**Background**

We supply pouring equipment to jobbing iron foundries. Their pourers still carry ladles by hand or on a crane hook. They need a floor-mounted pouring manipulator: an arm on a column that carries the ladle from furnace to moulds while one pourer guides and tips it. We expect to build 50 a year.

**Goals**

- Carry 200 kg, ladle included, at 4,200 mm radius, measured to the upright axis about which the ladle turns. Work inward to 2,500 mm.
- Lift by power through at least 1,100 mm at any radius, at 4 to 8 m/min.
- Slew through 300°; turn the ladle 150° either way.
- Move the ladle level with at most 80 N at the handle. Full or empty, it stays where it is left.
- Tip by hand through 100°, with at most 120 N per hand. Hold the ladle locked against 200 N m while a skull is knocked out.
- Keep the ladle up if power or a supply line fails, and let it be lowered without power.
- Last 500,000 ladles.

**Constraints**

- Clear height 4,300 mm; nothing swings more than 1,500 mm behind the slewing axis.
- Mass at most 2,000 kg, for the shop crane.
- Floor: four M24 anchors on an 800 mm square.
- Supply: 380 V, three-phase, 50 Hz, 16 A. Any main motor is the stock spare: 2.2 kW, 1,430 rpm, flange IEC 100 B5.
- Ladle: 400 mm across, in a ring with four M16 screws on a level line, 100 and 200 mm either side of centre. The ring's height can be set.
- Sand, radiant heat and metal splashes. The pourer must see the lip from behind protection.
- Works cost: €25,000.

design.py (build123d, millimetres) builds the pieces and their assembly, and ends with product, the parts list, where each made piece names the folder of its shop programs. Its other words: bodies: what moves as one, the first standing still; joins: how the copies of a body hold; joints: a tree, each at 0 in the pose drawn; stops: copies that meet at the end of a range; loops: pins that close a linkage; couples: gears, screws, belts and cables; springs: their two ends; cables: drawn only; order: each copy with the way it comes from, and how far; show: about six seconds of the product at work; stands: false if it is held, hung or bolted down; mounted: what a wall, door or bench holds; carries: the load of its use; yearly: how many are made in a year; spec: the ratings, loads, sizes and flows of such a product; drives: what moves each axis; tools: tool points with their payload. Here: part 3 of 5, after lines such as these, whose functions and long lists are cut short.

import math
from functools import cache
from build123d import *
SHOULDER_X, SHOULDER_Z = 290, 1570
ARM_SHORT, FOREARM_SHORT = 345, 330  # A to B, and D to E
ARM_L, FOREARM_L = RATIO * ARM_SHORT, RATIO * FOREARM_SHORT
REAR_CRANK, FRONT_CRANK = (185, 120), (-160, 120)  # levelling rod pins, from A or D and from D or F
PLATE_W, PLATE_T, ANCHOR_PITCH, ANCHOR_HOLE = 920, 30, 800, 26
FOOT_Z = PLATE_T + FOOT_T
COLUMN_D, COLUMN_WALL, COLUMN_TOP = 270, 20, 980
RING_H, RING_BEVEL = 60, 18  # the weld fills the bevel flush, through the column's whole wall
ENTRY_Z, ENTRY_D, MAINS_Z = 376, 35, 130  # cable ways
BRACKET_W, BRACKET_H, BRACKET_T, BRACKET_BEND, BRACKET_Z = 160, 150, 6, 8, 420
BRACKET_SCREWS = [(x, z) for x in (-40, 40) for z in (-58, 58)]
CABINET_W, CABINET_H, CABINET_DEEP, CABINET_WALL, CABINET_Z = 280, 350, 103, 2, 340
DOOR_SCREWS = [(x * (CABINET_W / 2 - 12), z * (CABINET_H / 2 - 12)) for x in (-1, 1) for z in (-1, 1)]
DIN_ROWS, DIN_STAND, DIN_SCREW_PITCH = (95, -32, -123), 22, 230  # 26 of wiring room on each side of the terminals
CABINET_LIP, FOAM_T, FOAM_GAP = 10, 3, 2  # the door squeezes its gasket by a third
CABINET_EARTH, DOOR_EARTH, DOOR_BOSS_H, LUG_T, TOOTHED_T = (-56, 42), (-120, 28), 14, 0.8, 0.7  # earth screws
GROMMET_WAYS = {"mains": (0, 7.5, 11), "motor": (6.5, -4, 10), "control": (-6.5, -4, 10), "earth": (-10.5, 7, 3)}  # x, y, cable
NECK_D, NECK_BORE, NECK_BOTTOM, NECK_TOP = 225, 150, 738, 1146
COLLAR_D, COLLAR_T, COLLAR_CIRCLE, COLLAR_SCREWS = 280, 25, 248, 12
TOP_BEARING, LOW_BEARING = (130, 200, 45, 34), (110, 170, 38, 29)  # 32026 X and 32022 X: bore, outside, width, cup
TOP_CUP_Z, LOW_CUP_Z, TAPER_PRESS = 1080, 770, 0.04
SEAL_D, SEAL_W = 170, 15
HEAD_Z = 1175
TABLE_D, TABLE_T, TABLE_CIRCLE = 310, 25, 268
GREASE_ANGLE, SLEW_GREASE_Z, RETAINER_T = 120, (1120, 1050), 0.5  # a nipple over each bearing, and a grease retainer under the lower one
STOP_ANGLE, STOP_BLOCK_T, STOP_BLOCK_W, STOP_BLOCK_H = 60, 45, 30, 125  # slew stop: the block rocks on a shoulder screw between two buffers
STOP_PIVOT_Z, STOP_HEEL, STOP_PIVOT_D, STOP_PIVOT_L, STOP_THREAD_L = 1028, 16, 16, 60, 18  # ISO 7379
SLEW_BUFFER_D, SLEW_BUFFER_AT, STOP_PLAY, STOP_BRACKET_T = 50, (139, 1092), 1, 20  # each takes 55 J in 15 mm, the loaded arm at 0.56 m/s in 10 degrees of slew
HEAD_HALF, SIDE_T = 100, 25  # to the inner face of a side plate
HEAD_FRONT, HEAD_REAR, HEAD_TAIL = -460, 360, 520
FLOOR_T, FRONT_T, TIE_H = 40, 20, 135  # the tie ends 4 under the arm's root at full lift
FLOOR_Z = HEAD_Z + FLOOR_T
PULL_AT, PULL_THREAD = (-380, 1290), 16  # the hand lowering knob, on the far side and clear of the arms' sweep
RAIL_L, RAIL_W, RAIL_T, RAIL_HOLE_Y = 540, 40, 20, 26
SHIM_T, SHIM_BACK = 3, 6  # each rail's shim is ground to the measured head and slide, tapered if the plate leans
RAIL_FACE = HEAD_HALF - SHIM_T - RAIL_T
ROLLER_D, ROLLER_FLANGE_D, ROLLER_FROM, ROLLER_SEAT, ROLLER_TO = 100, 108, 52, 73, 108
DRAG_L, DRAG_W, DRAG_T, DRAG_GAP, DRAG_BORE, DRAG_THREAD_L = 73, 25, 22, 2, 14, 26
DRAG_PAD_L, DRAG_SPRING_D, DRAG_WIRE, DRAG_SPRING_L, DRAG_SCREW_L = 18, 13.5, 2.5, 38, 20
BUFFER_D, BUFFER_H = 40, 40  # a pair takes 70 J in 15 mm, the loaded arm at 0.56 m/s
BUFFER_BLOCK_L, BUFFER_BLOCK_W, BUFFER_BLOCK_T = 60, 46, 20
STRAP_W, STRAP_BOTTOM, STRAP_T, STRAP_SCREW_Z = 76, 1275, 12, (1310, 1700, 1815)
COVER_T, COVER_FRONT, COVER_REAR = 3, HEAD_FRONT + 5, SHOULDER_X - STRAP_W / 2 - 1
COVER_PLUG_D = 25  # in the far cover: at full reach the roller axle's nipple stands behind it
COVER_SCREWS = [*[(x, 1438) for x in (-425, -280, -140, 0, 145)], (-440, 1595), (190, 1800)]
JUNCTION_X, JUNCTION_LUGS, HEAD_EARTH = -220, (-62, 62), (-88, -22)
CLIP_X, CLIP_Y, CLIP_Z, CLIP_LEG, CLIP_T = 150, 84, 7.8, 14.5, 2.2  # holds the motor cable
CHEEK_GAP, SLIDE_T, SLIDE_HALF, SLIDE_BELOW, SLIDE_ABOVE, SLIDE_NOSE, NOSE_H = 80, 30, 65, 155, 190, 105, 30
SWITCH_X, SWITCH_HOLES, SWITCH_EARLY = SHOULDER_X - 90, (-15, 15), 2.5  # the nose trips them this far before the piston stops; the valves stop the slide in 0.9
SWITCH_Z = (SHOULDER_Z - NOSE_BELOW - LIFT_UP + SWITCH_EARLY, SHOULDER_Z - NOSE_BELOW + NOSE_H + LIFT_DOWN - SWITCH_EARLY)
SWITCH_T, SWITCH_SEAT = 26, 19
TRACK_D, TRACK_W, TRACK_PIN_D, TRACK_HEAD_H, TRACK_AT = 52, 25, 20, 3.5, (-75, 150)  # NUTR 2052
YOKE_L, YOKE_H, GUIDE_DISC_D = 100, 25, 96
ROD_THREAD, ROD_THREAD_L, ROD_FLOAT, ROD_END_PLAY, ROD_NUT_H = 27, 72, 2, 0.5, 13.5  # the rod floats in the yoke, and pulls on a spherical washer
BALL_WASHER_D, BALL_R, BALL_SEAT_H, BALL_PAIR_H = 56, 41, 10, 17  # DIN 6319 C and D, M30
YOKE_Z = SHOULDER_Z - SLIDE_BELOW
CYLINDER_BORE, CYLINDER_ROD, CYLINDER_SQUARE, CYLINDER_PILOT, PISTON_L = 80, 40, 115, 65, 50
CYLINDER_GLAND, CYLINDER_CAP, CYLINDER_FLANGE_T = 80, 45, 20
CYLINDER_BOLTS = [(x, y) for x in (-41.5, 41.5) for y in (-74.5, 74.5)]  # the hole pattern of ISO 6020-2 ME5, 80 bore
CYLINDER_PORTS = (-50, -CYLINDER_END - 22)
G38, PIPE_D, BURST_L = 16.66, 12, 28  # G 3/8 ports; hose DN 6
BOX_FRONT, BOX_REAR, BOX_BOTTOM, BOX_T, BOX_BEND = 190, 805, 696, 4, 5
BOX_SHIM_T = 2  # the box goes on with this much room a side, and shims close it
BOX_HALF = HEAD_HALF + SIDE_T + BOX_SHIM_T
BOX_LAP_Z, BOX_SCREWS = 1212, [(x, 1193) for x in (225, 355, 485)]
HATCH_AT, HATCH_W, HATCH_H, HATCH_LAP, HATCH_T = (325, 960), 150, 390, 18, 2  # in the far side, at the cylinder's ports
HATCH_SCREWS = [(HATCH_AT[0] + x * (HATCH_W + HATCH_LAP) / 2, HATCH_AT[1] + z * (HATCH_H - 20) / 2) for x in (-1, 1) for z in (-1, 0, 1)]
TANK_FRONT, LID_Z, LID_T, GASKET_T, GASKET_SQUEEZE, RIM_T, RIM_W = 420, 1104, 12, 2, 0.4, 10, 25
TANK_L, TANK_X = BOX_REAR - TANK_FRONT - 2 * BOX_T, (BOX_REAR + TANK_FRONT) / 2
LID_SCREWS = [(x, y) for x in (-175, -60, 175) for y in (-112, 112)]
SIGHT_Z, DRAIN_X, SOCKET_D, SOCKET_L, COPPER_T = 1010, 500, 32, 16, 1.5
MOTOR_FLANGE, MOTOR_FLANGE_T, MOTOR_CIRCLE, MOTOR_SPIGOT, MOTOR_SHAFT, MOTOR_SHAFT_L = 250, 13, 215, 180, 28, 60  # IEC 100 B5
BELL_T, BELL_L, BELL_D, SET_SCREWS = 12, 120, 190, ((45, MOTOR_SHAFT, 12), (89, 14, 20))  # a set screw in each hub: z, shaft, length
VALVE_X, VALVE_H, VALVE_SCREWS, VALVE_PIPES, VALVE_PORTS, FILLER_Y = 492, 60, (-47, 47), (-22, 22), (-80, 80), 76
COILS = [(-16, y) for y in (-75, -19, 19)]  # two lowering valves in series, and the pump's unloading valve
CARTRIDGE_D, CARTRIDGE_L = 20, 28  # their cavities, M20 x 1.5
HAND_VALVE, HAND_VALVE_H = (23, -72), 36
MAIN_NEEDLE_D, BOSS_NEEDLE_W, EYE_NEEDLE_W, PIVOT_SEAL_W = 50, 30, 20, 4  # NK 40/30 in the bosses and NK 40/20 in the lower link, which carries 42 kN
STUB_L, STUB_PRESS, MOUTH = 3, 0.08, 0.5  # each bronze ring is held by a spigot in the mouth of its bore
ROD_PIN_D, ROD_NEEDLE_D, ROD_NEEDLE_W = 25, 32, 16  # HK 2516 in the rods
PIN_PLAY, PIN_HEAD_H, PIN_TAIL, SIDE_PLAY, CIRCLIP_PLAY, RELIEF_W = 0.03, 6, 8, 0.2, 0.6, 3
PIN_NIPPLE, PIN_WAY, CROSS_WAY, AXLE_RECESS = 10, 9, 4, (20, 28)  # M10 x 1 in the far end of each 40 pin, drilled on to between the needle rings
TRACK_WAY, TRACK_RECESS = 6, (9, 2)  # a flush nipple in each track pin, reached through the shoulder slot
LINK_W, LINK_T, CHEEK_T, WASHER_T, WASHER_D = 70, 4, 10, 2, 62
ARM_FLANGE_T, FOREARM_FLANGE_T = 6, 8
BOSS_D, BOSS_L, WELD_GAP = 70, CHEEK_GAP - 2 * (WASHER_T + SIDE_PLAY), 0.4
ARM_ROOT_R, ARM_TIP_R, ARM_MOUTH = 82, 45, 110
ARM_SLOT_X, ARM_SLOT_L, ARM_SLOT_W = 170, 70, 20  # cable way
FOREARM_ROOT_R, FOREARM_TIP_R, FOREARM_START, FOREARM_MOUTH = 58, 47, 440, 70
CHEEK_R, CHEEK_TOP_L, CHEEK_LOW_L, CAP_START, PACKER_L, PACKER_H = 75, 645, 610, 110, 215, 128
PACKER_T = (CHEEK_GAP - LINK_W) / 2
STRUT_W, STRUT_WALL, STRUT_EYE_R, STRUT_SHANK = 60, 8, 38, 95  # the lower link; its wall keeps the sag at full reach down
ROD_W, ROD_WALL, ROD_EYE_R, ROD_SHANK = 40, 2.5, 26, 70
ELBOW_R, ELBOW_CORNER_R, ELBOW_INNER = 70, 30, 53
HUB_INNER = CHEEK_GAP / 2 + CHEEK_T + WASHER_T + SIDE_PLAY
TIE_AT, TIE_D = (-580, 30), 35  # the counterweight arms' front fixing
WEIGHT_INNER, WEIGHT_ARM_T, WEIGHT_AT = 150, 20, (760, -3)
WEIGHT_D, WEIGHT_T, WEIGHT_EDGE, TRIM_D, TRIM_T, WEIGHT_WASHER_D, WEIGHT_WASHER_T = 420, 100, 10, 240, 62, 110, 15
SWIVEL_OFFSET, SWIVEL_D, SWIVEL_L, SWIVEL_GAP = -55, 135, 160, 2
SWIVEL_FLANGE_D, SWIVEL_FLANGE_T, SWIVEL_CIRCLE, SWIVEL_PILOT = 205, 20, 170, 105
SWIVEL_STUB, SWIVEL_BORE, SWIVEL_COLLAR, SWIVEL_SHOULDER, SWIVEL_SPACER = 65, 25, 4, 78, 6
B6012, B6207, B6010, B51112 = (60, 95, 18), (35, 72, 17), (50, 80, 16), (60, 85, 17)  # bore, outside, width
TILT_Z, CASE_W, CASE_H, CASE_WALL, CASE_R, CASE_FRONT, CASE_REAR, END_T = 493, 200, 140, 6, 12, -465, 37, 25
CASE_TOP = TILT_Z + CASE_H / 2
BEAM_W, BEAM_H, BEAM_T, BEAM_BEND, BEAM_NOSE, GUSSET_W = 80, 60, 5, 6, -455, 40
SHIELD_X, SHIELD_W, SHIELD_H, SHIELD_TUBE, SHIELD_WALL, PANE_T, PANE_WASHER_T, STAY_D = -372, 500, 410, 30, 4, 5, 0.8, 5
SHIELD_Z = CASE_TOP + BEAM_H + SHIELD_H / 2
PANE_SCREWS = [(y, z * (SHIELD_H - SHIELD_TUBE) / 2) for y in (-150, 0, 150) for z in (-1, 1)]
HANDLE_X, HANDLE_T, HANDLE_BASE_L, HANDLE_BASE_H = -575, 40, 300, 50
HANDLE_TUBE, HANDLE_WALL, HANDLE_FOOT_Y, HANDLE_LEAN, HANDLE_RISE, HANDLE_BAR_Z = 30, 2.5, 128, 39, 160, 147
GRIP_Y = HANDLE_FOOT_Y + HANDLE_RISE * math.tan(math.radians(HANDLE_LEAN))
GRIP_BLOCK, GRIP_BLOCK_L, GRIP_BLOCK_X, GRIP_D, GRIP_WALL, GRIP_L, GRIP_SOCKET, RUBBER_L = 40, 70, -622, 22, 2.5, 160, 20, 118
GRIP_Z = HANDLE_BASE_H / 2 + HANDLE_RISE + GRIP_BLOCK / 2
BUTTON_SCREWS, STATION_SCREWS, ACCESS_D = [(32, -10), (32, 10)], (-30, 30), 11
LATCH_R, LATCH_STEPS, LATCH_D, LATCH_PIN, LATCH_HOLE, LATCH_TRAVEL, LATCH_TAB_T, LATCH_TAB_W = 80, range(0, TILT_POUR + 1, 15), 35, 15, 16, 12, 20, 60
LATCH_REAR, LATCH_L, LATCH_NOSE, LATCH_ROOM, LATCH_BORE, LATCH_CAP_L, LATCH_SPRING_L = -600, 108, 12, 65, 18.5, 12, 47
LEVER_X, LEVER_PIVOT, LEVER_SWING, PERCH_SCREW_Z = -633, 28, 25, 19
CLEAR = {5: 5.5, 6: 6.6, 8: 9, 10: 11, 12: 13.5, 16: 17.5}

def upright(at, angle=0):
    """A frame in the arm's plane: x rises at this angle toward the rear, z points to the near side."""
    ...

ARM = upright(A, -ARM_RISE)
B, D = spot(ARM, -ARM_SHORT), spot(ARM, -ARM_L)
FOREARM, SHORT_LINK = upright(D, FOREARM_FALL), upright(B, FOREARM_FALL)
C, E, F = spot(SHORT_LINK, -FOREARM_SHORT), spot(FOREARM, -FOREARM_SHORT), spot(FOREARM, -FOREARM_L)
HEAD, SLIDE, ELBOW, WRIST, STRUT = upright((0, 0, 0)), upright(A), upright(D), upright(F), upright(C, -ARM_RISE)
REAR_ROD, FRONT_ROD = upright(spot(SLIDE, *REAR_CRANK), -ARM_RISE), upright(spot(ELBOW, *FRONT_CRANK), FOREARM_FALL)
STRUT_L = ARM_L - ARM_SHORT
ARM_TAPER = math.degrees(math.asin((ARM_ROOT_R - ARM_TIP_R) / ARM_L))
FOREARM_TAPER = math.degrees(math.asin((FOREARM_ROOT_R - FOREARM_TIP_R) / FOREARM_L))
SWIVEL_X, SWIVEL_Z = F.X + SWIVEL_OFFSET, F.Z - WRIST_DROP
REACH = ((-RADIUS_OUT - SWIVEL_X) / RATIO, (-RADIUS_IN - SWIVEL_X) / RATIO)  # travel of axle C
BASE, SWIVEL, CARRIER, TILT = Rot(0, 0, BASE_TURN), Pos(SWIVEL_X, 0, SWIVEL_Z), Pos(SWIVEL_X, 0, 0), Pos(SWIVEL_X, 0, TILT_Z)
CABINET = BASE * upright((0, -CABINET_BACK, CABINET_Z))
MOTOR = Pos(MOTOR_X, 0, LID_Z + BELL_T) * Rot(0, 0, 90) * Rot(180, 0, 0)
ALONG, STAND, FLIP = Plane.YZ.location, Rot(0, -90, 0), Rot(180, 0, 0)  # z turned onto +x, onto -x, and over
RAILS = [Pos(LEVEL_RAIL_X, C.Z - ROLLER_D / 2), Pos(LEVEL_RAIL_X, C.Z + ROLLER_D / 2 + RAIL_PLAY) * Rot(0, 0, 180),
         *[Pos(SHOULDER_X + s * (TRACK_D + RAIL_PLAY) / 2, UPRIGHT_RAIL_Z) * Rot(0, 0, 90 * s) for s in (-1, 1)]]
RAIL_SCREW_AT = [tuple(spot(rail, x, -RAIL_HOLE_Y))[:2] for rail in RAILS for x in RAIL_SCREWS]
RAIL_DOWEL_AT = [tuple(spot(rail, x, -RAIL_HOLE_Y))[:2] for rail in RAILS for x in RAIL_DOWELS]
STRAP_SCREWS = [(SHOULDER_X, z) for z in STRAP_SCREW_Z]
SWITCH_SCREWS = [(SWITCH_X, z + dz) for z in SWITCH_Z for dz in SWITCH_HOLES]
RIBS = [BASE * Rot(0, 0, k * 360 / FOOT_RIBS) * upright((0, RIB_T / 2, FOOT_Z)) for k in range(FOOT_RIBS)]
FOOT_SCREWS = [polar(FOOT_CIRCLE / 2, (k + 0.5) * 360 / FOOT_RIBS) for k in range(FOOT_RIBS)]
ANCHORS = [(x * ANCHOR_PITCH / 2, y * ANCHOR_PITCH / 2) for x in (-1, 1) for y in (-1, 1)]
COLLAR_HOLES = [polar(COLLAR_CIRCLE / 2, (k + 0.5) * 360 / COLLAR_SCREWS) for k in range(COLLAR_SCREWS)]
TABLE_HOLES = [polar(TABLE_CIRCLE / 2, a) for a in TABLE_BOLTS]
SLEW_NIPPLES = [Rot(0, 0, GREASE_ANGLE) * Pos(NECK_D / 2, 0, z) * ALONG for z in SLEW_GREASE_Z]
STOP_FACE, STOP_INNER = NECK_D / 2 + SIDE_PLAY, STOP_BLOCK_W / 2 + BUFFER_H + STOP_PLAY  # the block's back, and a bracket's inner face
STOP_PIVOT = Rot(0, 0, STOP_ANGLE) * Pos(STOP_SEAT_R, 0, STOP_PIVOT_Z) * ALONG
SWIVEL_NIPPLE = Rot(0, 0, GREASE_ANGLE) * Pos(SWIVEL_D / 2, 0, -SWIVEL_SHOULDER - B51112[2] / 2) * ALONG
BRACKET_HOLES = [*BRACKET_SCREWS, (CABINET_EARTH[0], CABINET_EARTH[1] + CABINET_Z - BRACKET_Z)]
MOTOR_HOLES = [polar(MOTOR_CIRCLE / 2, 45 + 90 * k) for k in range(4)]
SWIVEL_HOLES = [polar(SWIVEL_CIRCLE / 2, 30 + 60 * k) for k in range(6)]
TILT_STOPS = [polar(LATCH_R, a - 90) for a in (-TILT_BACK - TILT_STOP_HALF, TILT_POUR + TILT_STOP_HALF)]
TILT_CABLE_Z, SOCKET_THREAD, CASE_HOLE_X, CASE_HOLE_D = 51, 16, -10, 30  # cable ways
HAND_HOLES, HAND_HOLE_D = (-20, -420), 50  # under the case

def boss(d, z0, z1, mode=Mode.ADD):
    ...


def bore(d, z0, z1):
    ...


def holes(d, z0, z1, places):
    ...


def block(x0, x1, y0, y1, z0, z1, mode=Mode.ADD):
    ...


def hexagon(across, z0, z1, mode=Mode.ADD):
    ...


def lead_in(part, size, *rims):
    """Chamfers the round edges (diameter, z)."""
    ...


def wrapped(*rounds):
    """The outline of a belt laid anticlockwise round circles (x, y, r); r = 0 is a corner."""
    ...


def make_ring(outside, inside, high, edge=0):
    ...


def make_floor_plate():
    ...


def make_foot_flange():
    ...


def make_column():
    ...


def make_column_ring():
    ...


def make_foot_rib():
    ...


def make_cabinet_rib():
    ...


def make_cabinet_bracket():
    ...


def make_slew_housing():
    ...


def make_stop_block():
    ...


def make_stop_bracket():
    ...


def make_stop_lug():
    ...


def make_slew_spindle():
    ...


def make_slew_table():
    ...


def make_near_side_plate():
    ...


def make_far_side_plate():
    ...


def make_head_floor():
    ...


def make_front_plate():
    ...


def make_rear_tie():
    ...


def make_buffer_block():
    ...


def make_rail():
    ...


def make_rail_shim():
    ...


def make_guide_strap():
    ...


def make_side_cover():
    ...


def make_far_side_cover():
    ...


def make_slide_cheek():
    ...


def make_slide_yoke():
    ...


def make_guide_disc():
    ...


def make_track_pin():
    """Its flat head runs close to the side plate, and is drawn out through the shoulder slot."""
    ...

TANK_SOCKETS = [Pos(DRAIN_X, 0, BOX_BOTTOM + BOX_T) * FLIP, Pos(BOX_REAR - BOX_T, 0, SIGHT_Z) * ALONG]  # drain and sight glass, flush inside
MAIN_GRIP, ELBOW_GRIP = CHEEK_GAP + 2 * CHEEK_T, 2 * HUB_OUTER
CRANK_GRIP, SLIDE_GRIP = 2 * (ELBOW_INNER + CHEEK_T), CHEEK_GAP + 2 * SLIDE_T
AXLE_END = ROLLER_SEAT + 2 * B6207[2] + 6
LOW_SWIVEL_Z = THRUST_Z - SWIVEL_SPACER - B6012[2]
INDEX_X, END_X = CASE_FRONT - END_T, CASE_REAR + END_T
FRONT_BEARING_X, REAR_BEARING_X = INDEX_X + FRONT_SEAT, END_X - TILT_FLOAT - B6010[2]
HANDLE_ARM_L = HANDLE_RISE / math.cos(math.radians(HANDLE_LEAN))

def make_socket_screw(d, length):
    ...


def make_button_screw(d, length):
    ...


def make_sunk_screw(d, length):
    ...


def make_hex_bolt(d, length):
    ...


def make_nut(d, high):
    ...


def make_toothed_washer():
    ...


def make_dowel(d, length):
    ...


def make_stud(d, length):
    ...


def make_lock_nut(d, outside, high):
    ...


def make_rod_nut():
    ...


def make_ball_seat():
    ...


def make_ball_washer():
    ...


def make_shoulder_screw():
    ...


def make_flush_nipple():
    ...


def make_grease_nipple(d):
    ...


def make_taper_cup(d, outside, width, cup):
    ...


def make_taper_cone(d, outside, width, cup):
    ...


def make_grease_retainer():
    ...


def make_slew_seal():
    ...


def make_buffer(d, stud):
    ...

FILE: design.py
def make_bell_housing():
    with BuildPart() as bell:
        boss(MOTOR_FLANGE, 0, BELL_T)
        boss(BELL_D, BELL_T, 30)
        with Locations((0, 0, 30)):
            Cone(BELL_D / 2, 62, BELL_L - 30, align=(Align.CENTER, Align.CENTER, Align.MIN))
            Cone(BELL_D / 2 - 8, 58, BELL_L - 42, align=(Align.CENTER, Align.CENTER, Align.MIN), mode=Mode.SUBTRACT)
        bore(BELL_D - 16, 0, 30)
        bore(MOTOR_SPIGOT + 0.05, 0, 5)
        bore(32, 0, BELL_L)
        holes(CLEAR[12], 0, BELL_T, MOTOR_HOLES)
        holes(8, BELL_L - 12, BELL_L, [(-48, 0), (48, 0)])
        holes(14, 0, BELL_D, [upright((0, 0, SET_SCREWS[1][0]))])  # the pump hub's set screw is tightened through here
    return bell.part


def make_coupling():
    with BuildPart() as coupling:
        boss(55, 30, 60)
        boss(53, 60, 76)  # the spider
        boss(55, 76, 102)
        bore(MOTOR_SHAFT, 30, 61)
        block(-4, 4, 0, 17.3, 30, 61, Mode.SUBTRACT)
        bore(14, 75, 102)
        block(-2.5, 2.5, 0, 9.3, 75, 102, Mode.SUBTRACT)
        holes(6, 0, 30, [upright((0, 0, z)) for z, shaft, length in SET_SCREWS])
    return coupling.part


def make_pump_body():
    with BuildPart() as pump:
        with BuildSketch():
            SlotOverall(120, 60)
        extrude(amount=12)
        boss(31.95, -5, 0)
        with BuildSketch(Plane.XY.offset(12)):
            with Locations((0, 14)):
                RectangleRounded(70, 88, 20)
        extrude(amount=70)
        holes(CLEAR[8], 0, 12, [(-48, 0), (48, 0)])
        bore(14.06, -5, 60)
        bore(33.1, 34.9, 50.1)
        holes(21, 68, 82, [(0, 20)])  # G 1/2 inlet
        with Locations(upright((0, -30, 45))):
            hexagon(19, 0, 14)
            boss(17, 14, 35)
            bore(13, 20, 35)
    return pump.part


def make_pump_shaft():
    with BuildPart() as shaft:
        boss(14, -42, 59.9)
        boss(33, 35, 50)  # driving gear
        block(-2.5, 2.5, 0, 9, -40, -20)
    return shaft.part


def make_strainer():
    with BuildPart() as strainer:
        boss(21, -13, 0)
        hexagon(30, 0, 14)
        boss(62, 14, 130)
        bore(56, 18, 126)
        bore(14, -13, 18)
        with PolarLocations(30, 8):
            block(-4, 4, -5, 5, 26, 118, Mode.SUBTRACT)  # mesh panels
    return strainer.part


def make_valve_block():
    with BuildPart() as valve:
        block(-38, 38, -95, 95, 0, VALVE_H)
        holes(CLEAR[8], 0, VALVE_H, [(0, y) for y in VALVE_SCREWS])
        holes(CARTRIDGE_D, VALVE_H - CARTRIDGE_L - 3, VALVE_H, COILS)
        with Locations((23, -17, VALVE_H), (23, 17, VALVE_H)):  # relief valve and compensated throttle
            hexagon(22, 0, 28)
            boss(10, 28, 44)
        with Locations((*HAND_VALVE, VALVE_H)):  # hand lowering valve, which a cable pulls open and which springs shut
            hexagon(22, 0, 20)
            boss(12, 20, HAND_VALVE_H)
            bore(6, HAND_VALVE_H - 10, HAND_VALVE_H)
        with Locations((0, FILLER_Y)):  # the tank is filled and breathes through here
            bore(21, VALVE_H - 14, VALVE_H)
            bore(18, 0, VALVE_H)
        with Locations((0, VALVE_PIPES[0])):  # from the pump
            boss(18, -50, 0)
            bore(13, -50, -35)
        with Locations((0, VALVE_PIPES[1])):  # back to the tank, under the oil's level
            boss(16, -280, 0)
            bore(12, -280, 0)
        with Locations(*[Pos(-38, y, VALVE_H / 2) * Rot(0, -90, 0) for y in VALVE_PORTS]):
            hexagon(22, 0, 7)
            boss(16, 7, 11)
            hexagon(22, 11, 28)
            bore(PIPE_D, 8, 28)
    return valve.part


def make_pull_bush():
    with BuildPart() as bush:
        boss(PULL_THREAD, -SIDE_T, 0)
        lead_in(bush, 1, (PULL_THREAD, -SIDE_T))
        hexagon(22, 0, 8)
        bore(6, -SIDE_T, 10 - SIDE_T)  # socket for the cable's sheath
        bore(8, -10, 8)
    return bush.part


def make_pull_knob():
    with BuildPart() as knob:
        boss(8, -10, 28)
        boss(36, 28, 42)
        fillet(knob.edges().group_by(Axis.Z)[-1], 6)
    return knob.part


def make_cartridge_valve():
    with BuildPart() as valve:
        boss(CARTRIDGE_D, -12, 0)
        boss(CARTRIDGE_D - 5, -CARTRIDGE_L, -12)
        hexagon(27, 0, 8)
        boss(13, 8, 57)  # the coil sits on this tube
        boss(12, 57, 66)
    return valve.part


def make_solenoid():
    with BuildPart() as coil:
        boss(36, 0, 50)
        block(15, 48, -14, 14, 12, 40)
        bore(13, 0, 50)
        holes(6, -10, 0, [Pos(48, y, 26) * ALONG for y in (-7, 7)])  # the cable loops on from plug to plug
    return coil.part


def make_filler():
    with BuildPart() as filler:
        boss(21, -12, 0)
        hexagon(27, 0, 12)
        boss(44, 12, 42)
        fillet(filler.edges().group_by(Axis.Z)[-1], 6)
    return filler.part


def make_drain_plug():
    with BuildPart() as plug:
        boss(20, -14, 0)
        boss(25, 0, 4)
        hexagon(10, -3.5, 4, Mode.SUBTRACT)
    return plug.part


def make_sight_glass():
    with BuildPart() as glass:
        boss(20, -9, 0)
        hexagon(27, 0, 8)
        bore(16, -9, 5)
    return glass.part


# ================================================================ bought: electrics
def gland(d, long=14):
    """A cable gland on a case's wall at each place."""
    hexagon(d + 8, 0, long)
    bore(d, 2, long)

def make_cabinet():
    w, h, rim = CABINET_W / 2, CABINET_H / 2, CABINET_DEEP - FOAM_GAP
    with BuildPart() as case:
        block(-w, w, -h, h, 0, rim)
        fillet(case.edges().filter_by(Axis.Z), 5)
        for edge, top in ((CABINET_WALL, rim - CABINET_WALL), (CABINET_LIP, rim)):
            block(edge - w, w - edge, edge - h, h - edge, CABINET_WALL, top, Mode.SUBTRACT)
        with Locations(*DOOR_SCREWS):
            block(-10, 10, -10, 10, rim - 14, rim)
            boss(10, rim, CABINET_DEEP)  # the door stops on these collars
            bore(6, CABINET_DEEP - 12, CABINET_DEEP)
        with Locations(*[(s * DIN_SCREW_PITCH / 2, y) for s in (-1, 1) for y in DIN_ROWS]):
            boss(14, 0, DIN_STAND)
            bore(5, DIN_STAND - 14, DIN_STAND)
        holes(CLEAR[6], 0, CABINET_WALL, [(x, y + BRACKET_Z - CABINET_Z) for x, y in BRACKET_HOLES])
        holes(ENTRY_D, 0, CABINET_WALL, [(0, ENTRY_Z - CABINET_Z)])
    return case.part


def make_door_gasket():
    with BuildPart() as gasket:
        with BuildSketch():
            RectangleRounded(CABINET_W - 1, CABINET_H - 1, 4.5)
            Rectangle(CABINET_W - 2 * CABINET_LIP, CABINET_H - 2 * CABINET_LIP, mode=Mode.SUBTRACT)
            with Locations(*DOOR_SCREWS):
                Rectangle(20, 20)
                Circle(5.2, mode=Mode.SUBTRACT)
        extrude(amount=FOAM_T)
    return gasket.part


def make_cabinet_door():
    with BuildPart() as door:
        with BuildSketch():
            RectangleRounded(CABINET_W, CABINET_H, 5)
            with Locations((0, DIN_ROWS[0])):
                Rectangle(56, 47, mode=Mode.SUBTRACT)  # the main breaker's window
        extrude(amount=CABINET_WALL)
        holes(CLEAR[6], 0, CABINET_WALL, DOOR_SCREWS)
        with Locations(DOOR_EARTH):
            boss(14, -DOOR_BOSS_H, 0)
            bore(6, -DOOR_BOSS_H, -2)
    return door.part


def make_breaker_flap():
    with BuildPart() as flap:  # it swings up on a hinge, and is drawn shut in one piece with its frame
        with BuildSketch():
            RectangleRounded(68, 59, 4)
        extrude(amount=10)
        block(-29, 29, -24.5, 24.5, 0, 8, Mode.SUBTRACT)
    return flap.part


def make_grommet():
    with BuildPart() as grommet:
        boss(ENTRY_D + 1.5, 0, CABINET_WALL)  # squeezed into its hole
        boss(42, -2.2, 0)
        boss(42, CABINET_WALL, CABINET_WALL + 2.2)
        for x, y, d in GROMMET_WAYS.values():
            holes(d, -2.2, CABINET_WALL + 2.2, [(x, y)])
    return grommet.part


def make_arm_grommet():
    with BuildPart() as grommet:
        for lip, z0, z1 in ((0, 0, ARM_FLANGE_T), (6, -1.5, 0), (6, ARM_FLANGE_T, ARM_FLANGE_T + 1.5)):
            with BuildSketch(Plane.XY.offset(z0)):
                SlotOverall(ARM_SLOT_L + lip, ARM_SLOT_W + lip)
                SlotOverall(ARM_SLOT_L - 4, ARM_SLOT_W - 4, mode=Mode.SUBTRACT)
            extrude(amount=z1 - z0)
    return grommet.part


def make_column_bush():
    with BuildPart() as bush:  # it lines the hole, keeps dust out and grips the cables
        boss(ENTRY_D + 1, -COLUMN_WALL - 3, 0)  # squeezed into its hole
        boss(42, 0, 3)
        for x, y, d in GROMMET_WAYS.values():
            holes(d, -COLUMN_WALL - 3, 3, [(x, y)])
    return bush.part


def make_case_plug(d, way=0, wall=CASE_WALL):
    """Snaps into a wall; with a way through it, it is a grommet."""
    with BuildPart() as plug:
        boss(d + 0.4, -wall, 0)  # squeezed into its hole
        boss(d + 8, 0, 2)
        boss(d + 3, -wall - 1.5, -wall)
        bore(d - 6, -wall - 1.5, 0)
        if way:
            bore(way, 0, 2)
    return plug.part


def make_handle_socket():
    with BuildPart() as socket:
        boss(SOCKET_THREAD, -10, 0)
        hexagon(19, 0, 4)
        boss(12, 4, 14)  # M12 x 1, keyed
        bore(8, -10, -2)
    return socket.part


def make_handle_plug():
    with BuildPart() as plug:
        boss(15, 5, 18)
        bore(12, 5, 14)
        block(-7, 7, -7, 7, 18, 38)
        with Locations(Pos(0, 0, 31) * ALONG):
            boss(13, 7, 24)
            bore(8, 14, 24)
    return plug.part


def make_cable_clip():
    with BuildPart() as clip:  # band and rubber lining as one
        block(0, 22, -7.5, 7.5, 0, CLIP_T)
        with Locations(upright((0, 0, CLIP_Z))):
            boss(2 * CLIP_Z + 1, -8.7, 8.7)
            bore(10, -8.7, 8.7)
        block(-10, 10, -10, 10, -2, 0, Mode.SUBTRACT)
        holes(6.4, 0, CLIP_T, [(CLIP_LEG, 0)])
    return clip.part


def make_earth_lug():
    with BuildPart() as lug:
        boss(12, 0, LUG_T)
        block(0, 12, -1.7, 1.7, 0, LUG_T)
        bore(6.4, 0, LUG_T)
        with Locations(Pos(0, 0, 2.5) * ALONG):
            boss(4.9, 11, 21.5)
            bore(3, 15, 21.5)
    return lug.part


def make_din_rail():
    half = DIN_SCREW_PITCH / 2 + 12
    with BuildPart() as rail:  # EN 60715, 35 x 7.5
        block(-half, half, -13.5, 13.5, 0, 7.5)
        block(-half, half, -17.5, 17.5, 6.5, 7.5)
        block(-half, half, -12.5, 12.5, 1, 7.5, Mode.SUBTRACT)
        holes(CLEAR[5], 0, 1, [(s * DIN_SCREW_PITCH / 2, 0) for s in (-1, 1)])
    return rail.part


def make_din_device(wide, high, deep, nose, poles):
    """A module that clips over the rail's lips; z = 0 is the rail's face."""
    front = min(45, high - 20)
    with BuildPart() as device:
        block(-wide / 2, wide / 2, -high / 2, high / 2, -3.5, deep)
        block(-wide / 2, wide / 2, -front / 2, front / 2, deep, deep + nose)
        block(-wide / 2, wide / 2, -17.5, 17.5, -1, 0, Mode.SUBTRACT)
        block(-wide / 2, wide / 2, -17, 17, -3.5, 0, Mode.SUBTRACT)
        holes(4, deep - 4, deep, [((k + 0.5) * wide / poles - wide / 2, s * (high + front) / 4) for k in range(poles) for s in (-1, 1)])  # terminal screws
    return device.part


def make_mains_gland():
    with BuildPart() as body:
        boss(25, -10, 0)
        hexagon(30, 0, 7)
        boss(28, 7, 30)
        bore(11, -10, 30)
    return body.part


def make_mains_plug():
    with BuildPart() as plug:
        boss(24, 0, 25)
        boss(60, 25, 105)
        lead_in(plug, 10, (60, 25))
        boss(56, 105, 142)
        bore(50, 108, 142)
        with PolarLocations(15, 5):
            boss(5, 108, 140)
        bore(11, 0, 20)
    return plug.part


def make_junction_box():
    with BuildPart() as case:
        block(-50, 50, -50, 50, 0, 50)
        fillet(case.edges().filter_by(Axis.Z), 8)
        block(-12, 12, -72, 72, 0, 4)
        holes(CLEAR[6], 0, 4, [(0, y) for y in JUNCTION_LUGS])
        for y, d in JUNCTION_GLANDS.values():
            with Locations(Pos(50, y, 25) * ALONG):
                gland(d)
    return case.part


JUNCTION_GLANDS = {"solenoid": (-38, 6), "pendant": (-20, 8), "control": (1, 10), "low limit": (21, 5), "high limit": (38, 5)}  # y, cable


def make_limit_switch():
    with BuildPart() as switch:
        block(-15, 15, -25, 25, 0, SWITCH_T)
        for width, z in ((CLEAR[6], 0), (11, SWITCH_SEAT)):  # slots: it can be set 2 either way
            with BuildSketch(Plane.XY.offset(z)):
                with Locations(*[(0, y) for y in SWITCH_HOLES]):
                    SlotCenterToCenter(4, width, rotation=90)
            extrude(amount=SWITCH_T, mode=Mode.SUBTRACT)
        with Locations(Pos(-15, 0, 13) * Rot(0, -90, 0)):
            gland(5, 10)
    return switch.part


def make_station():
    with BuildPart() as case:
        block(-37, 40, -65, 65, 0, 88)
        fillet(case.edges().filter_by(Axis.X), 6)
        with BuildSketch(Plane.YZ.offset(-27)):  # the lid's seam
            with Locations((0, 44)):
                Rectangle(140, 98)
                RectangleRounded(128, 86, 5, mode=Mode.SUBTRACT)
        extrude(amount=1, mode=Mode.SUBTRACT)
        with Locations(*[Pos(-37, y, z) * STAND for y in (-56, 56) for z in (9, 79)]):  # and its sunk screws
            bore(9, -3, 0)
            boss(7, -3, -0.5)
            hexagon(3, -2.5, 0, Mode.SUBTRACT)
        holes(6, 0, 12, [(0, y) for y in STATION_SCREWS])
        with Locations(Pos(30, -45, 0) * FLIP):
            gland(8, 10)
        with Locations(upright((-15, -65, 46)), upright((-15, 65, 46)) * FLIP):
            gland(6)
        holes(22, -10, 0, [Pos(-37, y, 48) * Rot(0, -90, 0) for y in (-28, 28)])
    return case.part


def make_stop_button():
    with BuildPart() as button:
        boss(22, -10, 14)
        boss(32, 14, 24)
        fillet(button.edges().group_by(Axis.Z)[-1], 6)
    return button.part


def make_selector():
    with BuildPart() as knob:
        boss(22, -10, 0)
        boss(30, 0, 8)
        block(-17, 17, -4, 4, 8, 24)
    return knob.part


def make_button_box():
    with BuildPart() as case:  # x along the grip; it is screwed on at y = 0
        block(-33, 40, 0, 45, -19, 19)
        fillet(case.edges().filter_by(Axis.Y), 4)
        holes(5, -12, 0, [upright((x, 0, z)) for x, z in BUTTON_SCREWS])
        with Locations(upright((20, 45, 0)) * FLIP):
            gland(6)
        holes(16, -10, 0, [Pos(-33, 23, 0) * Rot(0, -90, 0)])
    return case.part


def make_push_button():
    with BuildPart() as button:
        boss(16, -10, 0)
        boss(20, 0, 7)
        fillet(button.edges().group_by(Axis.Z)[-1], 2)
    return button.part


# ================================================================ bought: pane, grips, latch lever
def make_pane():
    with BuildPart() as pane:
        with BuildSketch():
            RectangleRounded(SHIELD_W - 8, SHIELD_H - 4, 10)
        extrude(amount=PANE_T)
        holes(6, 0, PANE_T, PANE_SCREWS)  # room to expand
    return pane.part


def make_rubber_grip():
    with BuildPart() as grip:
        boss(GRIP_D + 5, -3, RUBBER_L)
        fillet(grip.edges().group_by(Axis.Z)[0], 4)
        bore(GRIP_D - 0.8, 0, RUBBER_L)  # stretched on
    return grip.part


def make_lever_perch():
    with BuildPart() as perch:
        block(-12, 20, -9, 9, -64, -21)
        block(-9, 9, -9, 9, -21, -10)
        block(-6, 6, -8, 8, 10, PERCH_SCREW_Z + 5)  # the clamp's ears
        with Locations(ALONG):
            boss(GRIP_D + 10, -9, 9)
            bore(GRIP_D, -20, 20)
        block(-12, 10, -5, 5, -64, -17, Mode.SUBTRACT)
        block(-12, 12, -1, 1, 0, PERCH_SCREW_Z + 5, Mode.SUBTRACT)
        with Locations(upright((0, 0, PERCH_SCREW_Z))):
            bore(CLEAR[5], 0, 16)
            bore(5, -16, 0)
        with Locations(upright((0, 0, -LEVER_PIVOT))):
            boss(6, -9, 9)
        with Locations(Pos(20, 0, -55) * ALONG):
            boss(10, 0, 14)  # cable adjuster
            bore(6, 4, 14)
            bore(2.5, -10, 14)
    return perch.part


def make_lever_blade():
    with BuildPart() as blade:
        extrude(wrapped((0, 0, 8), (-9, -20, 0), (-45, -24, 0), (-86, -33, 4), (-42, -33, 0), (10, -32, 0), (10, -15, 0)), amount=4.9, both=True)
        bore(6.1, -5, 5)
    return blade.part


# ================================================================ where the copies go
def plates(frame, inner, thick):
    """Near and far plate of a pair, both lying the same way."""
    return [frame * Pos(0, 0, inner), frame * Pos(0, 0, -inner - thick)]


def sides(frame, z, places=((0, 0),)):
    """All near copies, then all far ones, each facing outward."""
    return [frame * Pos(x, y) * turn * Pos(0, 0, z) for turn in (Location(), FLIP) for x, y in places]


def pattern(frame, places, z, turn=Location()):
    return [frame * Pos(x, y, z) * turn for x, y in places]


def eyes(frame, length, width):
    return [frame * Rot(0, 0, 180) * Pos(0, 0, -width / 2), frame * Pos(-length, 0, -width / 2)]


PIVOTS = {"A": SLIDE, "B": upright(B), "C": upright(C), "D": ELBOW, "E": upright(E), "F": WRIST,
          "slide": SLIDE * Pos(*REAR_CRANK), "rear": ELBOW * Pos(*REAR_CRANK), "front": ELBOW * Pos(*FRONT_CRANK), "wrist": WRIST * Pos(*FRONT_CRANK)}
GRIPS = {"B": MAIN_GRIP, "D": ELBOW_GRIP, "E": MAIN_GRIP, "F": MAIN_GRIP, "slide": SLIDE_GRIP, "rear": CRANK_GRIP, "front": CRANK_GRIP, "wrist": MAIN_GRIP}
ROD_ENDS = ("slide", "rear", "front", "wrist")
SIDE_OUT, SINK, EDGE_ON = HEAD_HALF + SIDE_T, 0.15, Rot(90, 0, 0)
RIM_Z = LID_Z - LID_T - GASKET_T + GASKET_SQUEEZE - RIM_T
VALVE, PUMP, CYLINDER = Pos(VALVE_X, 0, LID_Z), MOTOR * Pos(0, 0, BELL_L), Pos(SHOULDER_X, 0, HEAD_Z)
SOLENOIDS, JUNCTION = [VALVE * Pos(x, y, VALVE_H + 8) * Rot(0, 0, 180) for x, y in COILS], Pos(JUNCTION_X, 0, FLOOR_Z)
YOKE, SOCKET = Pos(SHOULDER_X, 0, YOKE_Z), TILT * Pos(INDEX_X, 0, TILT_CABLE_Z) * STAND * Rot(0, 0, 115)
ROD_PORT, CAP_PORT = [CYLINDER * Pos(CYLINDER_SQUARE / 2, 0, z) * ALONG for z in CYLINDER_PORTS]
BOSS_SEAL_Z, EYE_SEAL_Z = [width / 2 - STUB_L - 0.3 - PIVOT_SEAL_W for width in (BOSS_L, STRUT_W)]
MAINS, PLUG = BASE * upright((0, COLUMN_D / 2, MAINS_Z)) * FLIP, BASE * upright((0, 560, 30)) * FLIP
WEIGHT, BEAM = ARM * Pos(*WEIGHT_AT), upright((SWIVEL_X, 0, CASE_TOP))
SHAFT, SHIELD = TILT * ALONG, CARRIER * Pos(SHIELD_X, 0, SHIELD_Z) * Rot(0, 0, 180) * ALONG
HANDLE, LATCH = SHAFT * Pos(0, 0, HANDLE_X), SHAFT * Pos(0, -LATCH_R, LATCH_REAR)
HANDS = [TILT * Pos(GRIP_BLOCK_X, -GRIP_Y, GRIP_Z), TILT * Pos(GRIP_BLOCK_X, GRIP_Y, GRIP_Z) * FLIP]
STATION, PERCH = TILT * Pos(HANDLE_X, 0, HANDLE_BAR_Z + HANDLE_TUBE / 2), TILT * Pos(LEVER_X, -GRIP_Y, GRIP_Z)
BLADE = PERCH * upright((0, 0, -LEVER_PIVOT))
BUFFER_SEATS = [Pos(C.X + travel + way * (ROLLER_D / 2 + BUFFER_H), side * (HEAD_HALF - BUFFER_BLOCK_W / 2), C.Z) * Rot(0, -90 * way, 0)
                for side in (-1, 1) for travel, way in zip(REACH, (-1, 1))]
STOP, PULL = Rot(0, 0, STOP_ANGLE) * HEAD, HEAD * Pos(*PULL_AT, -SIDE_OUT) * FLIP
DRAGS = [SHORT_LINK * Pos(ROLLER_D / 2 - FOREARM_SHORT, 0, side * (MAIN_GRIP + DRAG_T) / 2) * Rot(0, 90, 0) for side in (1, -1)]  # z runs from the roller's tread toward B
WEIGHT_OUT = WEIGHT_INNER + WEIGHT_ARM_T + WEIGHT_T + TRIM_T
ELBOW_LONG = 20
ARM_BOTTOM, CLIP = ARM * Rot(0, 0, 180 - ARM_TAPER) * Pos(0, ARM_ROOT_R) * EDGE_ON, Pos(CLIP_X, CLIP_Y, FLOOR_Z) * Rot(0, 0, -90)
EARTHS = [CABINET * Pos(*CABINET_EARTH, CABINET_WALL) * Rot(0, 0, -90), CABINET * Pos(*DOOR_EARTH, CABINET_DEEP - DOOR_BOSS_H) * FLIP * Rot(0, 0, 90), Pos(*HEAD_EARTH, FLOOR_Z)]
TRACKS, PANE_Z = [(0, y) for y in TRACK_AT], SHIELD_TUBE / 2 + PANE_WASHER_T

# Modules on the cabinet's rails: rail, x, then width, height, depth, nose and poles
MODULES = {"Phase relay": (0, -75, 36, 80, 44, 16, 3), "Main breaker": (0, 0, 54, 80, 60, 18, 3), "Power supply": (0, 75, 54, 80, 44, 12, 4),
           "Main contactor": (1, -90, 36, 78, 50, 20, 4), "Motor contactor": (1, -48, 36, 78, 50, 20, 4), "Overload relay": (1, 52, 45, 70, 50, 18, 3),
           "Valve relay": (1, 92, 18, 78, 44, 16, 2), "Terminal strip": (2, 0, 192, 48, 36, 4, 24)}


def set_screw_place(z, shaft, length):
    return upright((0, -shaft / 2 - length, z))


def module(name):
    row, x = MODULES[name][:2]
    return CABINET * Pos(x, DIN_ROWS[row], DIN_STAND + 7.5)


def make_module(name):
    return make_din_device(*MODULES[name][2:])


PLACES = {
    "Anchor stud": pattern(BASE, ANCHORS, 65), "Anchor washer": pattern(BASE, ANCHORS, PLATE_T), "Anchor nut": pattern(BASE, ANCHORS, PLATE_T + 4),
    "Foot screw": pattern(BASE, FOOT_SCREWS, FOOT_Z - SINK),
    "Foot rib": RIBS[:-2], "Cabinet rib": RIBS[-2:],
    "Cabinet screw": pattern(CABINET * Pos(0, BRACKET_Z - CABINET_Z), BRACKET_SCREWS, CABINET_WALL),
    "Door screw": pattern(CABINET, DOOR_SCREWS, CABINET_DEEP + CABINET_WALL),
    "DIN rail": pattern(CABINET, [(0, y) for y in DIN_ROWS], DIN_STAND),
    "DIN rail screw": pattern(CABINET, [(s * DIN_SCREW_PITCH / 2, y) for y in DIN_ROWS for s in (-1, 1)], DIN_STAND + 1),
    "Earth lug": EARTHS, "Earth washer": [lug * Pos(0, 0, LUG_T) for lug in EARTHS], "Earth screw": [lug * Pos(0, 0, LUG_T + TOOTHED_T) for lug in EARTHS],
    "Collar screw": pattern(Location(), COLLAR_HOLES, COLUMN_TOP + COLLAR_T),
    "Table bolt": pattern(Location(), TABLE_HOLES, FLOOR_Z), "Grease nipple": [*SLEW_NIPPLES, SWIVEL * SWIVEL_NIPPLE],
    "Stop bracket": plates(STOP, STOP_INNER, STOP_BRACKET_T), "Slew buffer": [place * FLIP for place in sides(STOP, STOP_INNER, [SLEW_BUFFER_AT])],
    "Buffer block": [seat * Pos(0, 0, -BUFFER_BLOCK_T / 2) for seat in BUFFER_SEATS], "Buffer": BUFFER_SEATS,
    "Rail": [side * rail for side in plates(HEAD, RAIL_FACE, RAIL_T) for rail in RAILS],
    "Rail shim": [side * rail for side in plates(HEAD, HEAD_HALF - SHIM_T, SHIM_T) for rail in RAILS],
    "Rail screw": sides(HEAD, SIDE_OUT - SINK, RAIL_SCREW_AT), "Rail dowel": sides(HEAD, HEAD_HALF - 20, RAIL_DOWEL_AT),
    "Cover screw": sides(HEAD, SIDE_OUT + COVER_T, COVER_SCREWS),
    "Guide strap": plates(HEAD, SIDE_OUT, STRAP_T), "Strap bolt": sides(HEAD, SIDE_OUT + STRAP_T, STRAP_SCREWS),
    "Junction screw": pattern(JUNCTION, [(0, y) for y in JUNCTION_LUGS], 4),
    "Limit switch": pattern(HEAD, [(SWITCH_X, z) for z in SWITCH_Z], -HEAD_HALF), "Switch screw": pattern(HEAD, SWITCH_SCREWS, SWITCH_SEAT - HEAD_HALF),
    "Slide cheek": plates(SLIDE, CHEEK_GAP / 2, SLIDE_T), "Guide disc": sides(SLIDE, SLIDE_GRIP / 2),
    "Track roller core": sides(SLIDE, SLIDE_GRIP / 2, TRACKS), "Track pin": sides(SLIDE, SLIDE_GRIP / 2 + TRACK_W, TRACKS),
    "Track nipple": sides(SLIDE, SLIDE_GRIP / 2 + TRACK_W + TRACK_HEAD_H - TRACK_RECESS[1], TRACKS),
    "Track circlip": [place * FLIP for place in sides(SLIDE, CHEEK_GAP / 2 - CIRCLIP_PLAY, TRACKS)],
    "Cylinder screw": pattern(CYLINDER, CYLINDER_BOLTS, -CYLINDER_FLANGE_T, FLIP),
    "Rod nut": [YOKE * Pos(0, 0, YOKE_H + BALL_PAIR_H + k * ROD_NUT_H) for k in (0, 1)],
    "Port elbow": [ROD_PORT * Pos(0, 0, BURST_L) * Rot(0, 0, -90), CAP_PORT * Rot(0, 0, 90)],
    "Box shim": plates(HEAD, SIDE_OUT, BOX_SHIM_T), "Box screw": sides(HEAD, BOX_HALF + BOX_T, BOX_SCREWS),
    "Hatch screw": pattern(HEAD, HATCH_SCREWS, -BOX_HALF - BOX_T - HATCH_T, FLIP),
    "Cartridge valve": [coil * Pos(0, 0, -8) for coil in SOLENOIDS], "Valve coil": SOLENOIDS, "Coil nut": [coil * Pos(0, 0, 50) for coil in SOLENOIDS],
    "Tank socket": TANK_SOCKETS, "Sealing ring": [socket * Pos(0, 0, SOCKET_L) for socket in TANK_SOCKETS],
    "Lid screw": pattern(Pos(TANK_X, 0), LID_SCREWS, LID_Z), "Motor screw": pattern(MOTOR, MOTOR_HOLES, -MOTOR_FLANGE_T, FLIP),
    "Pump screw": pattern(PUMP, [(-48, 0), (48, 0)], 12), "Valve screw": pattern(VALVE, [(0, y) for y in VALVE_SCREWS], VALVE_H),
    "Arm web": plates(ARM, LINK_W / 2 - LINK_T, LINK_T),
    "Pivot boss": [PIVOTS[p] * Pos(0, 0, -BOSS_L / 2) for p in "BDF"],
    "Weight arm": plates(ARM, WEIGHT_INNER, WEIGHT_ARM_T), "Weight arm bolt": sides(ARM, WEIGHT_INNER + WEIGHT_ARM_T, [(0, 0), TIE_AT]),
    "Weight stud": sides(WEIGHT, WEIGHT_INNER), "Counterweight": sides(WEIGHT, WEIGHT_INNER + WEIGHT_ARM_T),
    "Trim weight": sides(WEIGHT, WEIGHT_INNER + WEIGHT_ARM_T + WEIGHT_T),
    "Weight washer": sides(WEIGHT, WEIGHT_OUT), "Weight nut": sides(WEIGHT, WEIGHT_OUT + WEIGHT_WASHER_T),
    "Short link": plates(SHORT_LINK, CHEEK_GAP / 2, CHEEK_T),
    "Drag holder": [drag * Pos(0, 0, DRAG_GAP) for drag in DRAGS], "Drag pad": DRAGS, "Drag spring": [drag * Pos(0, 0, DRAG_PAD_L) for drag in DRAGS],
    "Drag screw": [drag * Pos(0, 0, DRAG_PAD_L + DRAG_SPRING_L + DRAG_SCREW_L) for drag in DRAGS],
    "Pin nipple": [*[PIVOTS[p] * FLIP * Pos(0, 0, GRIPS[p] / 2 + PIN_TAIL) for p in "BEFD"], PIVOTS["C"] * FLIP * Pos(0, 0, AXLE_END - AXLE_RECESS[1])],
    "Strut eye": eyes(STRUT, STRUT_L, STRUT_W), "Rod eye": eyes(REAR_ROD, ARM_L, ROD_W) + eyes(FRONT_ROD, FOREARM_L, ROD_W),
    "Main pin": [PIVOTS[p] * Pos(0, 0, MAIN_GRIP / 2) for p in "BEF"], "Crank pin": [PIVOTS[p] * Pos(0, 0, CRANK_GRIP / 2) for p in ("rear", "front")],
    "Pin circlip": [PIVOTS[p] * FLIP * Pos(0, 0, GRIPS[p] / 2 + CIRCLIP_PLAY) for p in "BEFD"],
    "Rod circlip": [PIVOTS[p] * FLIP * Pos(0, 0, GRIPS[p] / 2 + CIRCLIP_PLAY) for p in ROD_ENDS],
    "Needle bearing": sides(SLIDE, CHEEK_GAP / 2 + 5) + sides(ELBOW, HUB_INNER + STUB_L + MOUTH),
    "Boss bearing": [place for p in "BDF" for place in sides(PIVOTS[p], BOSS_SEAL_Z - 0.2 - BOSS_NEEDLE_W)],
    "Eye bearing": [place for p in "CE" for place in sides(PIVOTS[p], EYE_SEAL_Z - 0.2 - EYE_NEEDLE_W)],
    "Pivot seal": [place for pivots, z in (("BDF", BOSS_SEAL_Z), ("CE", EYE_SEAL_Z)) for p in pivots for place in sides(PIVOTS[p], z)],
    "Rod bearing": [place for p in ROD_ENDS for place in sides(PIVOTS[p], ROD_W / 2 - STUB_L - MOUTH - ROD_NEEDLE_W)],
    "Thrust washer": [place for p in "ABDF" for place in sides(PIVOTS[p], BOSS_L / 2)] + [place * FLIP for place in sides(ELBOW, HUB_INNER)],
    "Strut spacer": [place for p in "CE" for place in sides(PIVOTS[p], STRUT_W / 2)],
    "Rod spacer": [place for p in ("slide", "wrist") for place in sides(PIVOTS[p], ROD_W / 2)],
    "Crank spacer": [place for p in ("rear", "front") for place in sides(PIVOTS[p], ROD_W / 2)],
    "Axle sleeve": sides(PIVOTS["C"], MAIN_GRIP / 2), "Reach roller": sides(PIVOTS["C"], 0), "Axle circlip": sides(PIVOTS["C"], ROLLER_SEAT + 2 * B6207[2]),
    "6207 inner ring": [side * Pos(0, 0, k * B6207[2]) for side in sides(PIVOTS["C"], ROLLER_SEAT) for k in (0, 1)] + [SHAFT * Pos(0, 0, FRONT_BEARING_X)],
    "6012 inner ring": [SWIVEL * Pos(0, 0, -SWIVEL_COLLAR - B6012[2]), SWIVEL * Pos(0, 0, LOW_SWIVEL_Z)],
    "Elbow plate": plates(ELBOW, ELBOW_INNER, CHEEK_T), "Elbow hub": sides(ELBOW, 0),
    "Forearm web": plates(FOREARM, LINK_W / 2 - LINK_T, LINK_T), "Forearm cheek": plates(FOREARM, CHEEK_GAP / 2, CHEEK_T),
    "Forearm flange": [FOREARM * turn * Rot(0, 0, FOREARM_TAPER) * Pos(FOREARM_MOUTH - FOREARM_L, FOREARM_ROOT_R) * EDGE_ON for turn in (Location(), FLIP)],
    "Forearm packer": plates(FOREARM * Pos(-FOREARM_START - PACKER_L, 0), LINK_W / 2, PACKER_T),
    "Wrist cheek": plates(WRIST, CHEEK_GAP / 2, CHEEK_T), "Swivel screw": pattern(SWIVEL, SWIVEL_HOLES, SWIVEL_FLANGE_T - SWIVEL_L),
    "Beam side": plates(BEAM, BEAM_W / 2 - BEAM_T, BEAM_T),
    "Post gusset": [CARRIER * Rot(0, 0, turn) * upright((0, CHEEK_T / 2, CASE_TOP)) for turn in (-90, 90)],
    "Shield rail": [SHIELD * Rot(0, 0, turn) * Pos(0, (SHIELD_H - SHIELD_TUBE) / 2) for turn in (180, 0)],

    "Shield stile": [SHIELD * Rot(0, 0, turn) * Pos(0, (SHIELD_W - SHIELD_TUBE) / 2) for turn in (-90, 90)],
    "Pane washer": pattern(SHIELD, PANE_SCREWS, SHIELD_TUBE / 2) + pattern(SHIELD, PANE_SCREWS, PANE_Z + PANE_T), "Pane screw": pattern(SHIELD, PANE_SCREWS, PANE_Z + PANE_T + PANE_WASHER_T),
    "Tilt stop": pattern(SHAFT, TILT_STOPS, INDEX_X - 16),
    "Hand hole plug": pattern(TILT, [(x, 0) for x in HAND_HOLES], -CASE_H / 2, FLIP),
    "Handle arm": [HANDLE * Rot(0, turn, 0) * Pos(HANDLE_FOOT_Y, HANDLE_BASE_H / 2) * Rot(0, 0, 90 - HANDLE_LEAN) * Pos(HANDLE_ARM_L / 2, 0) for turn in (180, 0)],
    "Grip block": HANDS, "Grip tube": [hand * Pos(GRIP_SOCKET, 0) * STAND for hand in HANDS],
    "Rubber grip": [hand * Pos(GRIP_SOCKET - GRIP_L, 0) * ALONG for hand in HANDS],
    "Button box": [hand * Pos(0, GRIP_BLOCK / 2) for hand in HANDS], "Push button": [hand * Pos(-33, GRIP_BLOCK / 2 + 23) * STAND for hand in HANDS],
    "Button box screw": [hand * upright((x, -GRIP_BLOCK / 2, z)) for hand in HANDS for x, z in BUTTON_SCREWS],
    "Station screw": pattern(STATION, [(0, y) for y in STATION_SCREWS], -HANDLE_WALL, FLIP),
}
PLACES.update({"Track roller ring": PLACES["Track roller core"], "6207 outer ring": PLACES["6207 inner ring"], "6012 outer ring": PLACES["6012 inner ring"]})

if __name__ == "__main__":
    assembly = Compound(children=[
        BASE * make_floor_plate(),  # Floor plate-1
        *[place * make_stud(24, 65) for place in PLACES["Anchor stud"]],  # Anchor stud
        *[place * make_ring(44, 25, 4) for place in PLACES["Anchor washer"]],  # Anchor washer
        *[place * make_nut(24, 21.5) for place in PLACES["Anchor nut"]],  # Anchor nut
        BASE * Pos(0, 0, PLATE_T) * make_foot_flange(),  # Foot flange-1
        *[place * make_sunk_screw(16, 45) for place in PLACES["Foot screw"]],  # Foot screw
        BASE * make_column(),  # Column-1
        BASE * upright((0, -COLUMN_D / 2, ENTRY_Z)) * make_column_bush(),  # Column bush-1
        Pos(0, 0, COLUMN_TOP - RING_H) * make_column_ring(),  # Column ring-1
        *[place * make_foot_rib() for place in PLACES["Foot rib"]],  # Foot rib
        *[place * make_cabinet_rib() for place in PLACES["Cabinet rib"]],  # Cabinet rib
        CABINET * Pos(0, BRACKET_Z - CABINET_Z) * make_cabinet_bracket(),  # Cabinet bracket-1
        CABINET * make_cabinet(),  # Cabinet-1
        *[place * make_socket_screw(6, 8) for place in PLACES["Cabinet screw"]],  # Cabinet screw
        CABINET * Pos(0, 0, CABINET_DEEP - FOAM_GAP) * make_door_gasket(),  # Door gasket-1
        CABINET * Pos(0, 0, CABINET_DEEP) * make_cabinet_door(),  # Cabinet door-1
        CABINET * Pos(0, DIN_ROWS[0], CABINET_DEEP + CABINET_WALL) * make_breaker_flap(),  # Breaker flap-1
        *[place * make_earth_lug() for place in PLACES["Earth lug"]],  # Earth lug
        *[place * make_toothed_washer() for place in PLACES["Earth washer"]],  # Earth washer
        *[place * make_socket_screw(6, 10) for place in PLACES["Earth screw"]],  # Earth screw
        *[place * make_button_screw(6, 12) for place in PLACES["Door screw"]],  # Door screw
        CABINET * Pos(0, ENTRY_Z - CABINET_Z) * make_grommet(),  # Grommet-1
        *[place * make_din_rail() for place in PLACES["DIN rail"]],  # DIN rail
        *[place * make_button_screw(5, 12) for place in PLACES["DIN rail screw"]],  # DIN rail screw
        module("Phase relay") * make_module("Phase relay"),  # Phase relay-1
        module("Main breaker") * make_module("Main breaker"),  # Main breaker-1
        module("Power supply") * make_module("Power supply"),  # Power supply-1
        module("Main contactor") * make_module("Main contactor"),  # Main contactor-1
        module("Motor contactor") * make_module("Motor contactor"),  # Motor contactor-1
        module("Overload relay") * make_module("Overload relay"),  # Overload relay-1
        module("Valve relay") * make_module("Valve relay"),  # Valve relay-1
        module("Terminal strip") * make_module("Terminal strip"),  # Terminal strip-1
        MAINS * make_mains_gland(),  # Mains gland-1
        PLUG * make_mains_plug(),  # Mains plug-1
        Location() * make_slew_housing(),  # Slew housing-1
        *[place * make_socket_screw(12, 45) for place in PLACES["Collar screw"]],  # Collar screw
        *[place * make_grease_nipple(6) for place in PLACES["Grease nipple"]],  # Grease nipple
        Rot(0, 0, STOP_ANGLE) * Pos(0, 0, STOP_PIVOT_Z - STOP_HEEL) * make_stop_block(),  # Stop block-1
        STOP_PIVOT * make_shoulder_screw(),  # Stop screw-1
        *[place * make_stop_bracket() for place in PLACES["Stop bracket"]],  # Stop bracket
        *[place * make_buffer(SLEW_BUFFER_D, 10) for place in PLACES["Slew buffer"]],  # Slew buffer
        Pos(0, 0, TOP_CUP_Z) * make_taper_cup(*TOP_BEARING),  # Upper slew cup-1
        Pos(0, 0, TOP_CUP_Z) * make_taper_cone(*TOP_BEARING),  # Upper slew cone-1
        Pos(0, 0, LOW_CUP_Z) * FLIP * make_taper_cup(*LOW_BEARING),  # Lower slew cup-1
        Pos(0, 0, LOW_CUP_Z) * FLIP * make_taper_cone(*LOW_BEARING),  # Lower slew cone-1
        Pos(0, 0, NECK_TOP - 2 - SEAL_W) * make_slew_seal(),  # Slew seal-1
        Location() * make_slew_spindle(),  # Slew spindle-1
        Pos(0, 0, LOW_CUP_Z - LOW_BEARING[2] - RETAINER_T) * make_grease_retainer(),  # Grease retainer-1
        Pos(0, 0, LOW_CUP_Z - LOW_BEARING[2] - RETAINER_T) * FLIP * make_lock_nut(110, 145, 19),  # Slew nut-1
        Pos(0, 0, HEAD_Z) * make_slew_table(),  # Slew table-1
        *[place * make_socket_screw(16, 70) for place in PLACES["Table bolt"]],  # Table bolt
        Rot(0, 0, STOP_ANGLE + 180) * Pos(0, 0, HEAD_Z - TABLE_T) * FLIP * make_stop_lug(),  # Stop lug-1
        HEAD * Pos(0, 0, HEAD_HALF) * make_near_side_plate(),  # Near side plate-1
        HEAD * Pos(0, 0, -SIDE_OUT) * make_far_side_plate(),  # Far side plate-1
        Pos(0, 0, HEAD_Z) * make_head_floor(),  # Head floor-1
        Pos(HEAD_FRONT + FRONT_T, 0, HEAD_Z) * STAND * make_front_plate(),  # Front plate-1
        Pos(HEAD_REAR, 0, FLOOR_Z) * ALONG * make_rear_tie(),  # Rear tie-1
        *[place * make_buffer_block() for place in PLACES["Buffer block"]],  # Buffer block
        *[place * make_buffer(BUFFER_D, 8) for place in PLACES["Buffer"]],  # Buffer
        *[place * make_rail() for place in PLACES["Rail"]],  # Rail
        *[place * make_rail_shim() for place in PLACES["Rail shim"]],  # Rail shim
        *[place * make_sunk_screw(12, 45) for place in PLACES["Rail screw"]],  # Rail screw
        *[place * make_dowel(10, 40) for place in PLACES["Rail dowel"]],  # Rail dowel
        HEAD * Pos(0, 0, SIDE_OUT) * make_side_cover(),  # Side cover-1
        HEAD * Pos(0, 0, -SIDE_OUT - COVER_T) * make_far_side_cover(),  # Far side cover-1
        HEAD * Pos(C.X + REACH[0], C.Z, -SIDE_OUT - COVER_T) * FLIP * make_case_plug(COVER_PLUG_D, wall=COVER_T),  # Cover plug-1
        PULL * make_pull_bush(),  # Lowering bush-1
        PULL * make_pull_knob(),  # Lowering knob-1
        *[place * make_button_screw(6, 12) for place in PLACES["Cover screw"]],  # Cover screw
        *[place * make_guide_strap() for place in PLACES["Guide strap"]],  # Guide strap
        *[place * make_hex_bolt(10, 30) for place in PLACES["Strap bolt"]],  # Strap bolt
        JUNCTION * make_junction_box(),  # Junction box-1
        *[place * make_button_screw(6, 12) for place in PLACES["Junction screw"]],  # Junction screw
        CLIP * make_cable_clip(),  # Cable clip-1
        CLIP * Pos(CLIP_LEG, 0, CLIP_T) * make_button_screw(6, 12),  # Clip screw-1
        *[place * make_limit_switch() for place in PLACES["Limit switch"]],  # Limit switch
        *[place * make_socket_screw(6, 30) for place in PLACES["Switch screw"]],  # Switch screw
        *[place * make_slide_cheek() for place in PLACES["Slide cheek"]],  # Slide cheek
        YOKE * make_slide_yoke(),  # Slide yoke-1
        YOKE * Pos(0, 0, YOKE_H) * make_ball_seat(),  # Ball seat-1
        YOKE * Pos(0, 0, YOKE_H) * make_ball_washer(),  # Ball washer-1
        *[place * make_rod_nut() for place in PLACES["Rod nut"]],  # Rod nut
        *[place * make_guide_disc() for place in PLACES["Guide disc"]],  # Guide disc
        *[place * make_track_pin() for place in PLACES["Track pin"]],  # Track pin
        *[place * make_flush_nipple() for place in PLACES["Track nipple"]],  # Track nipple
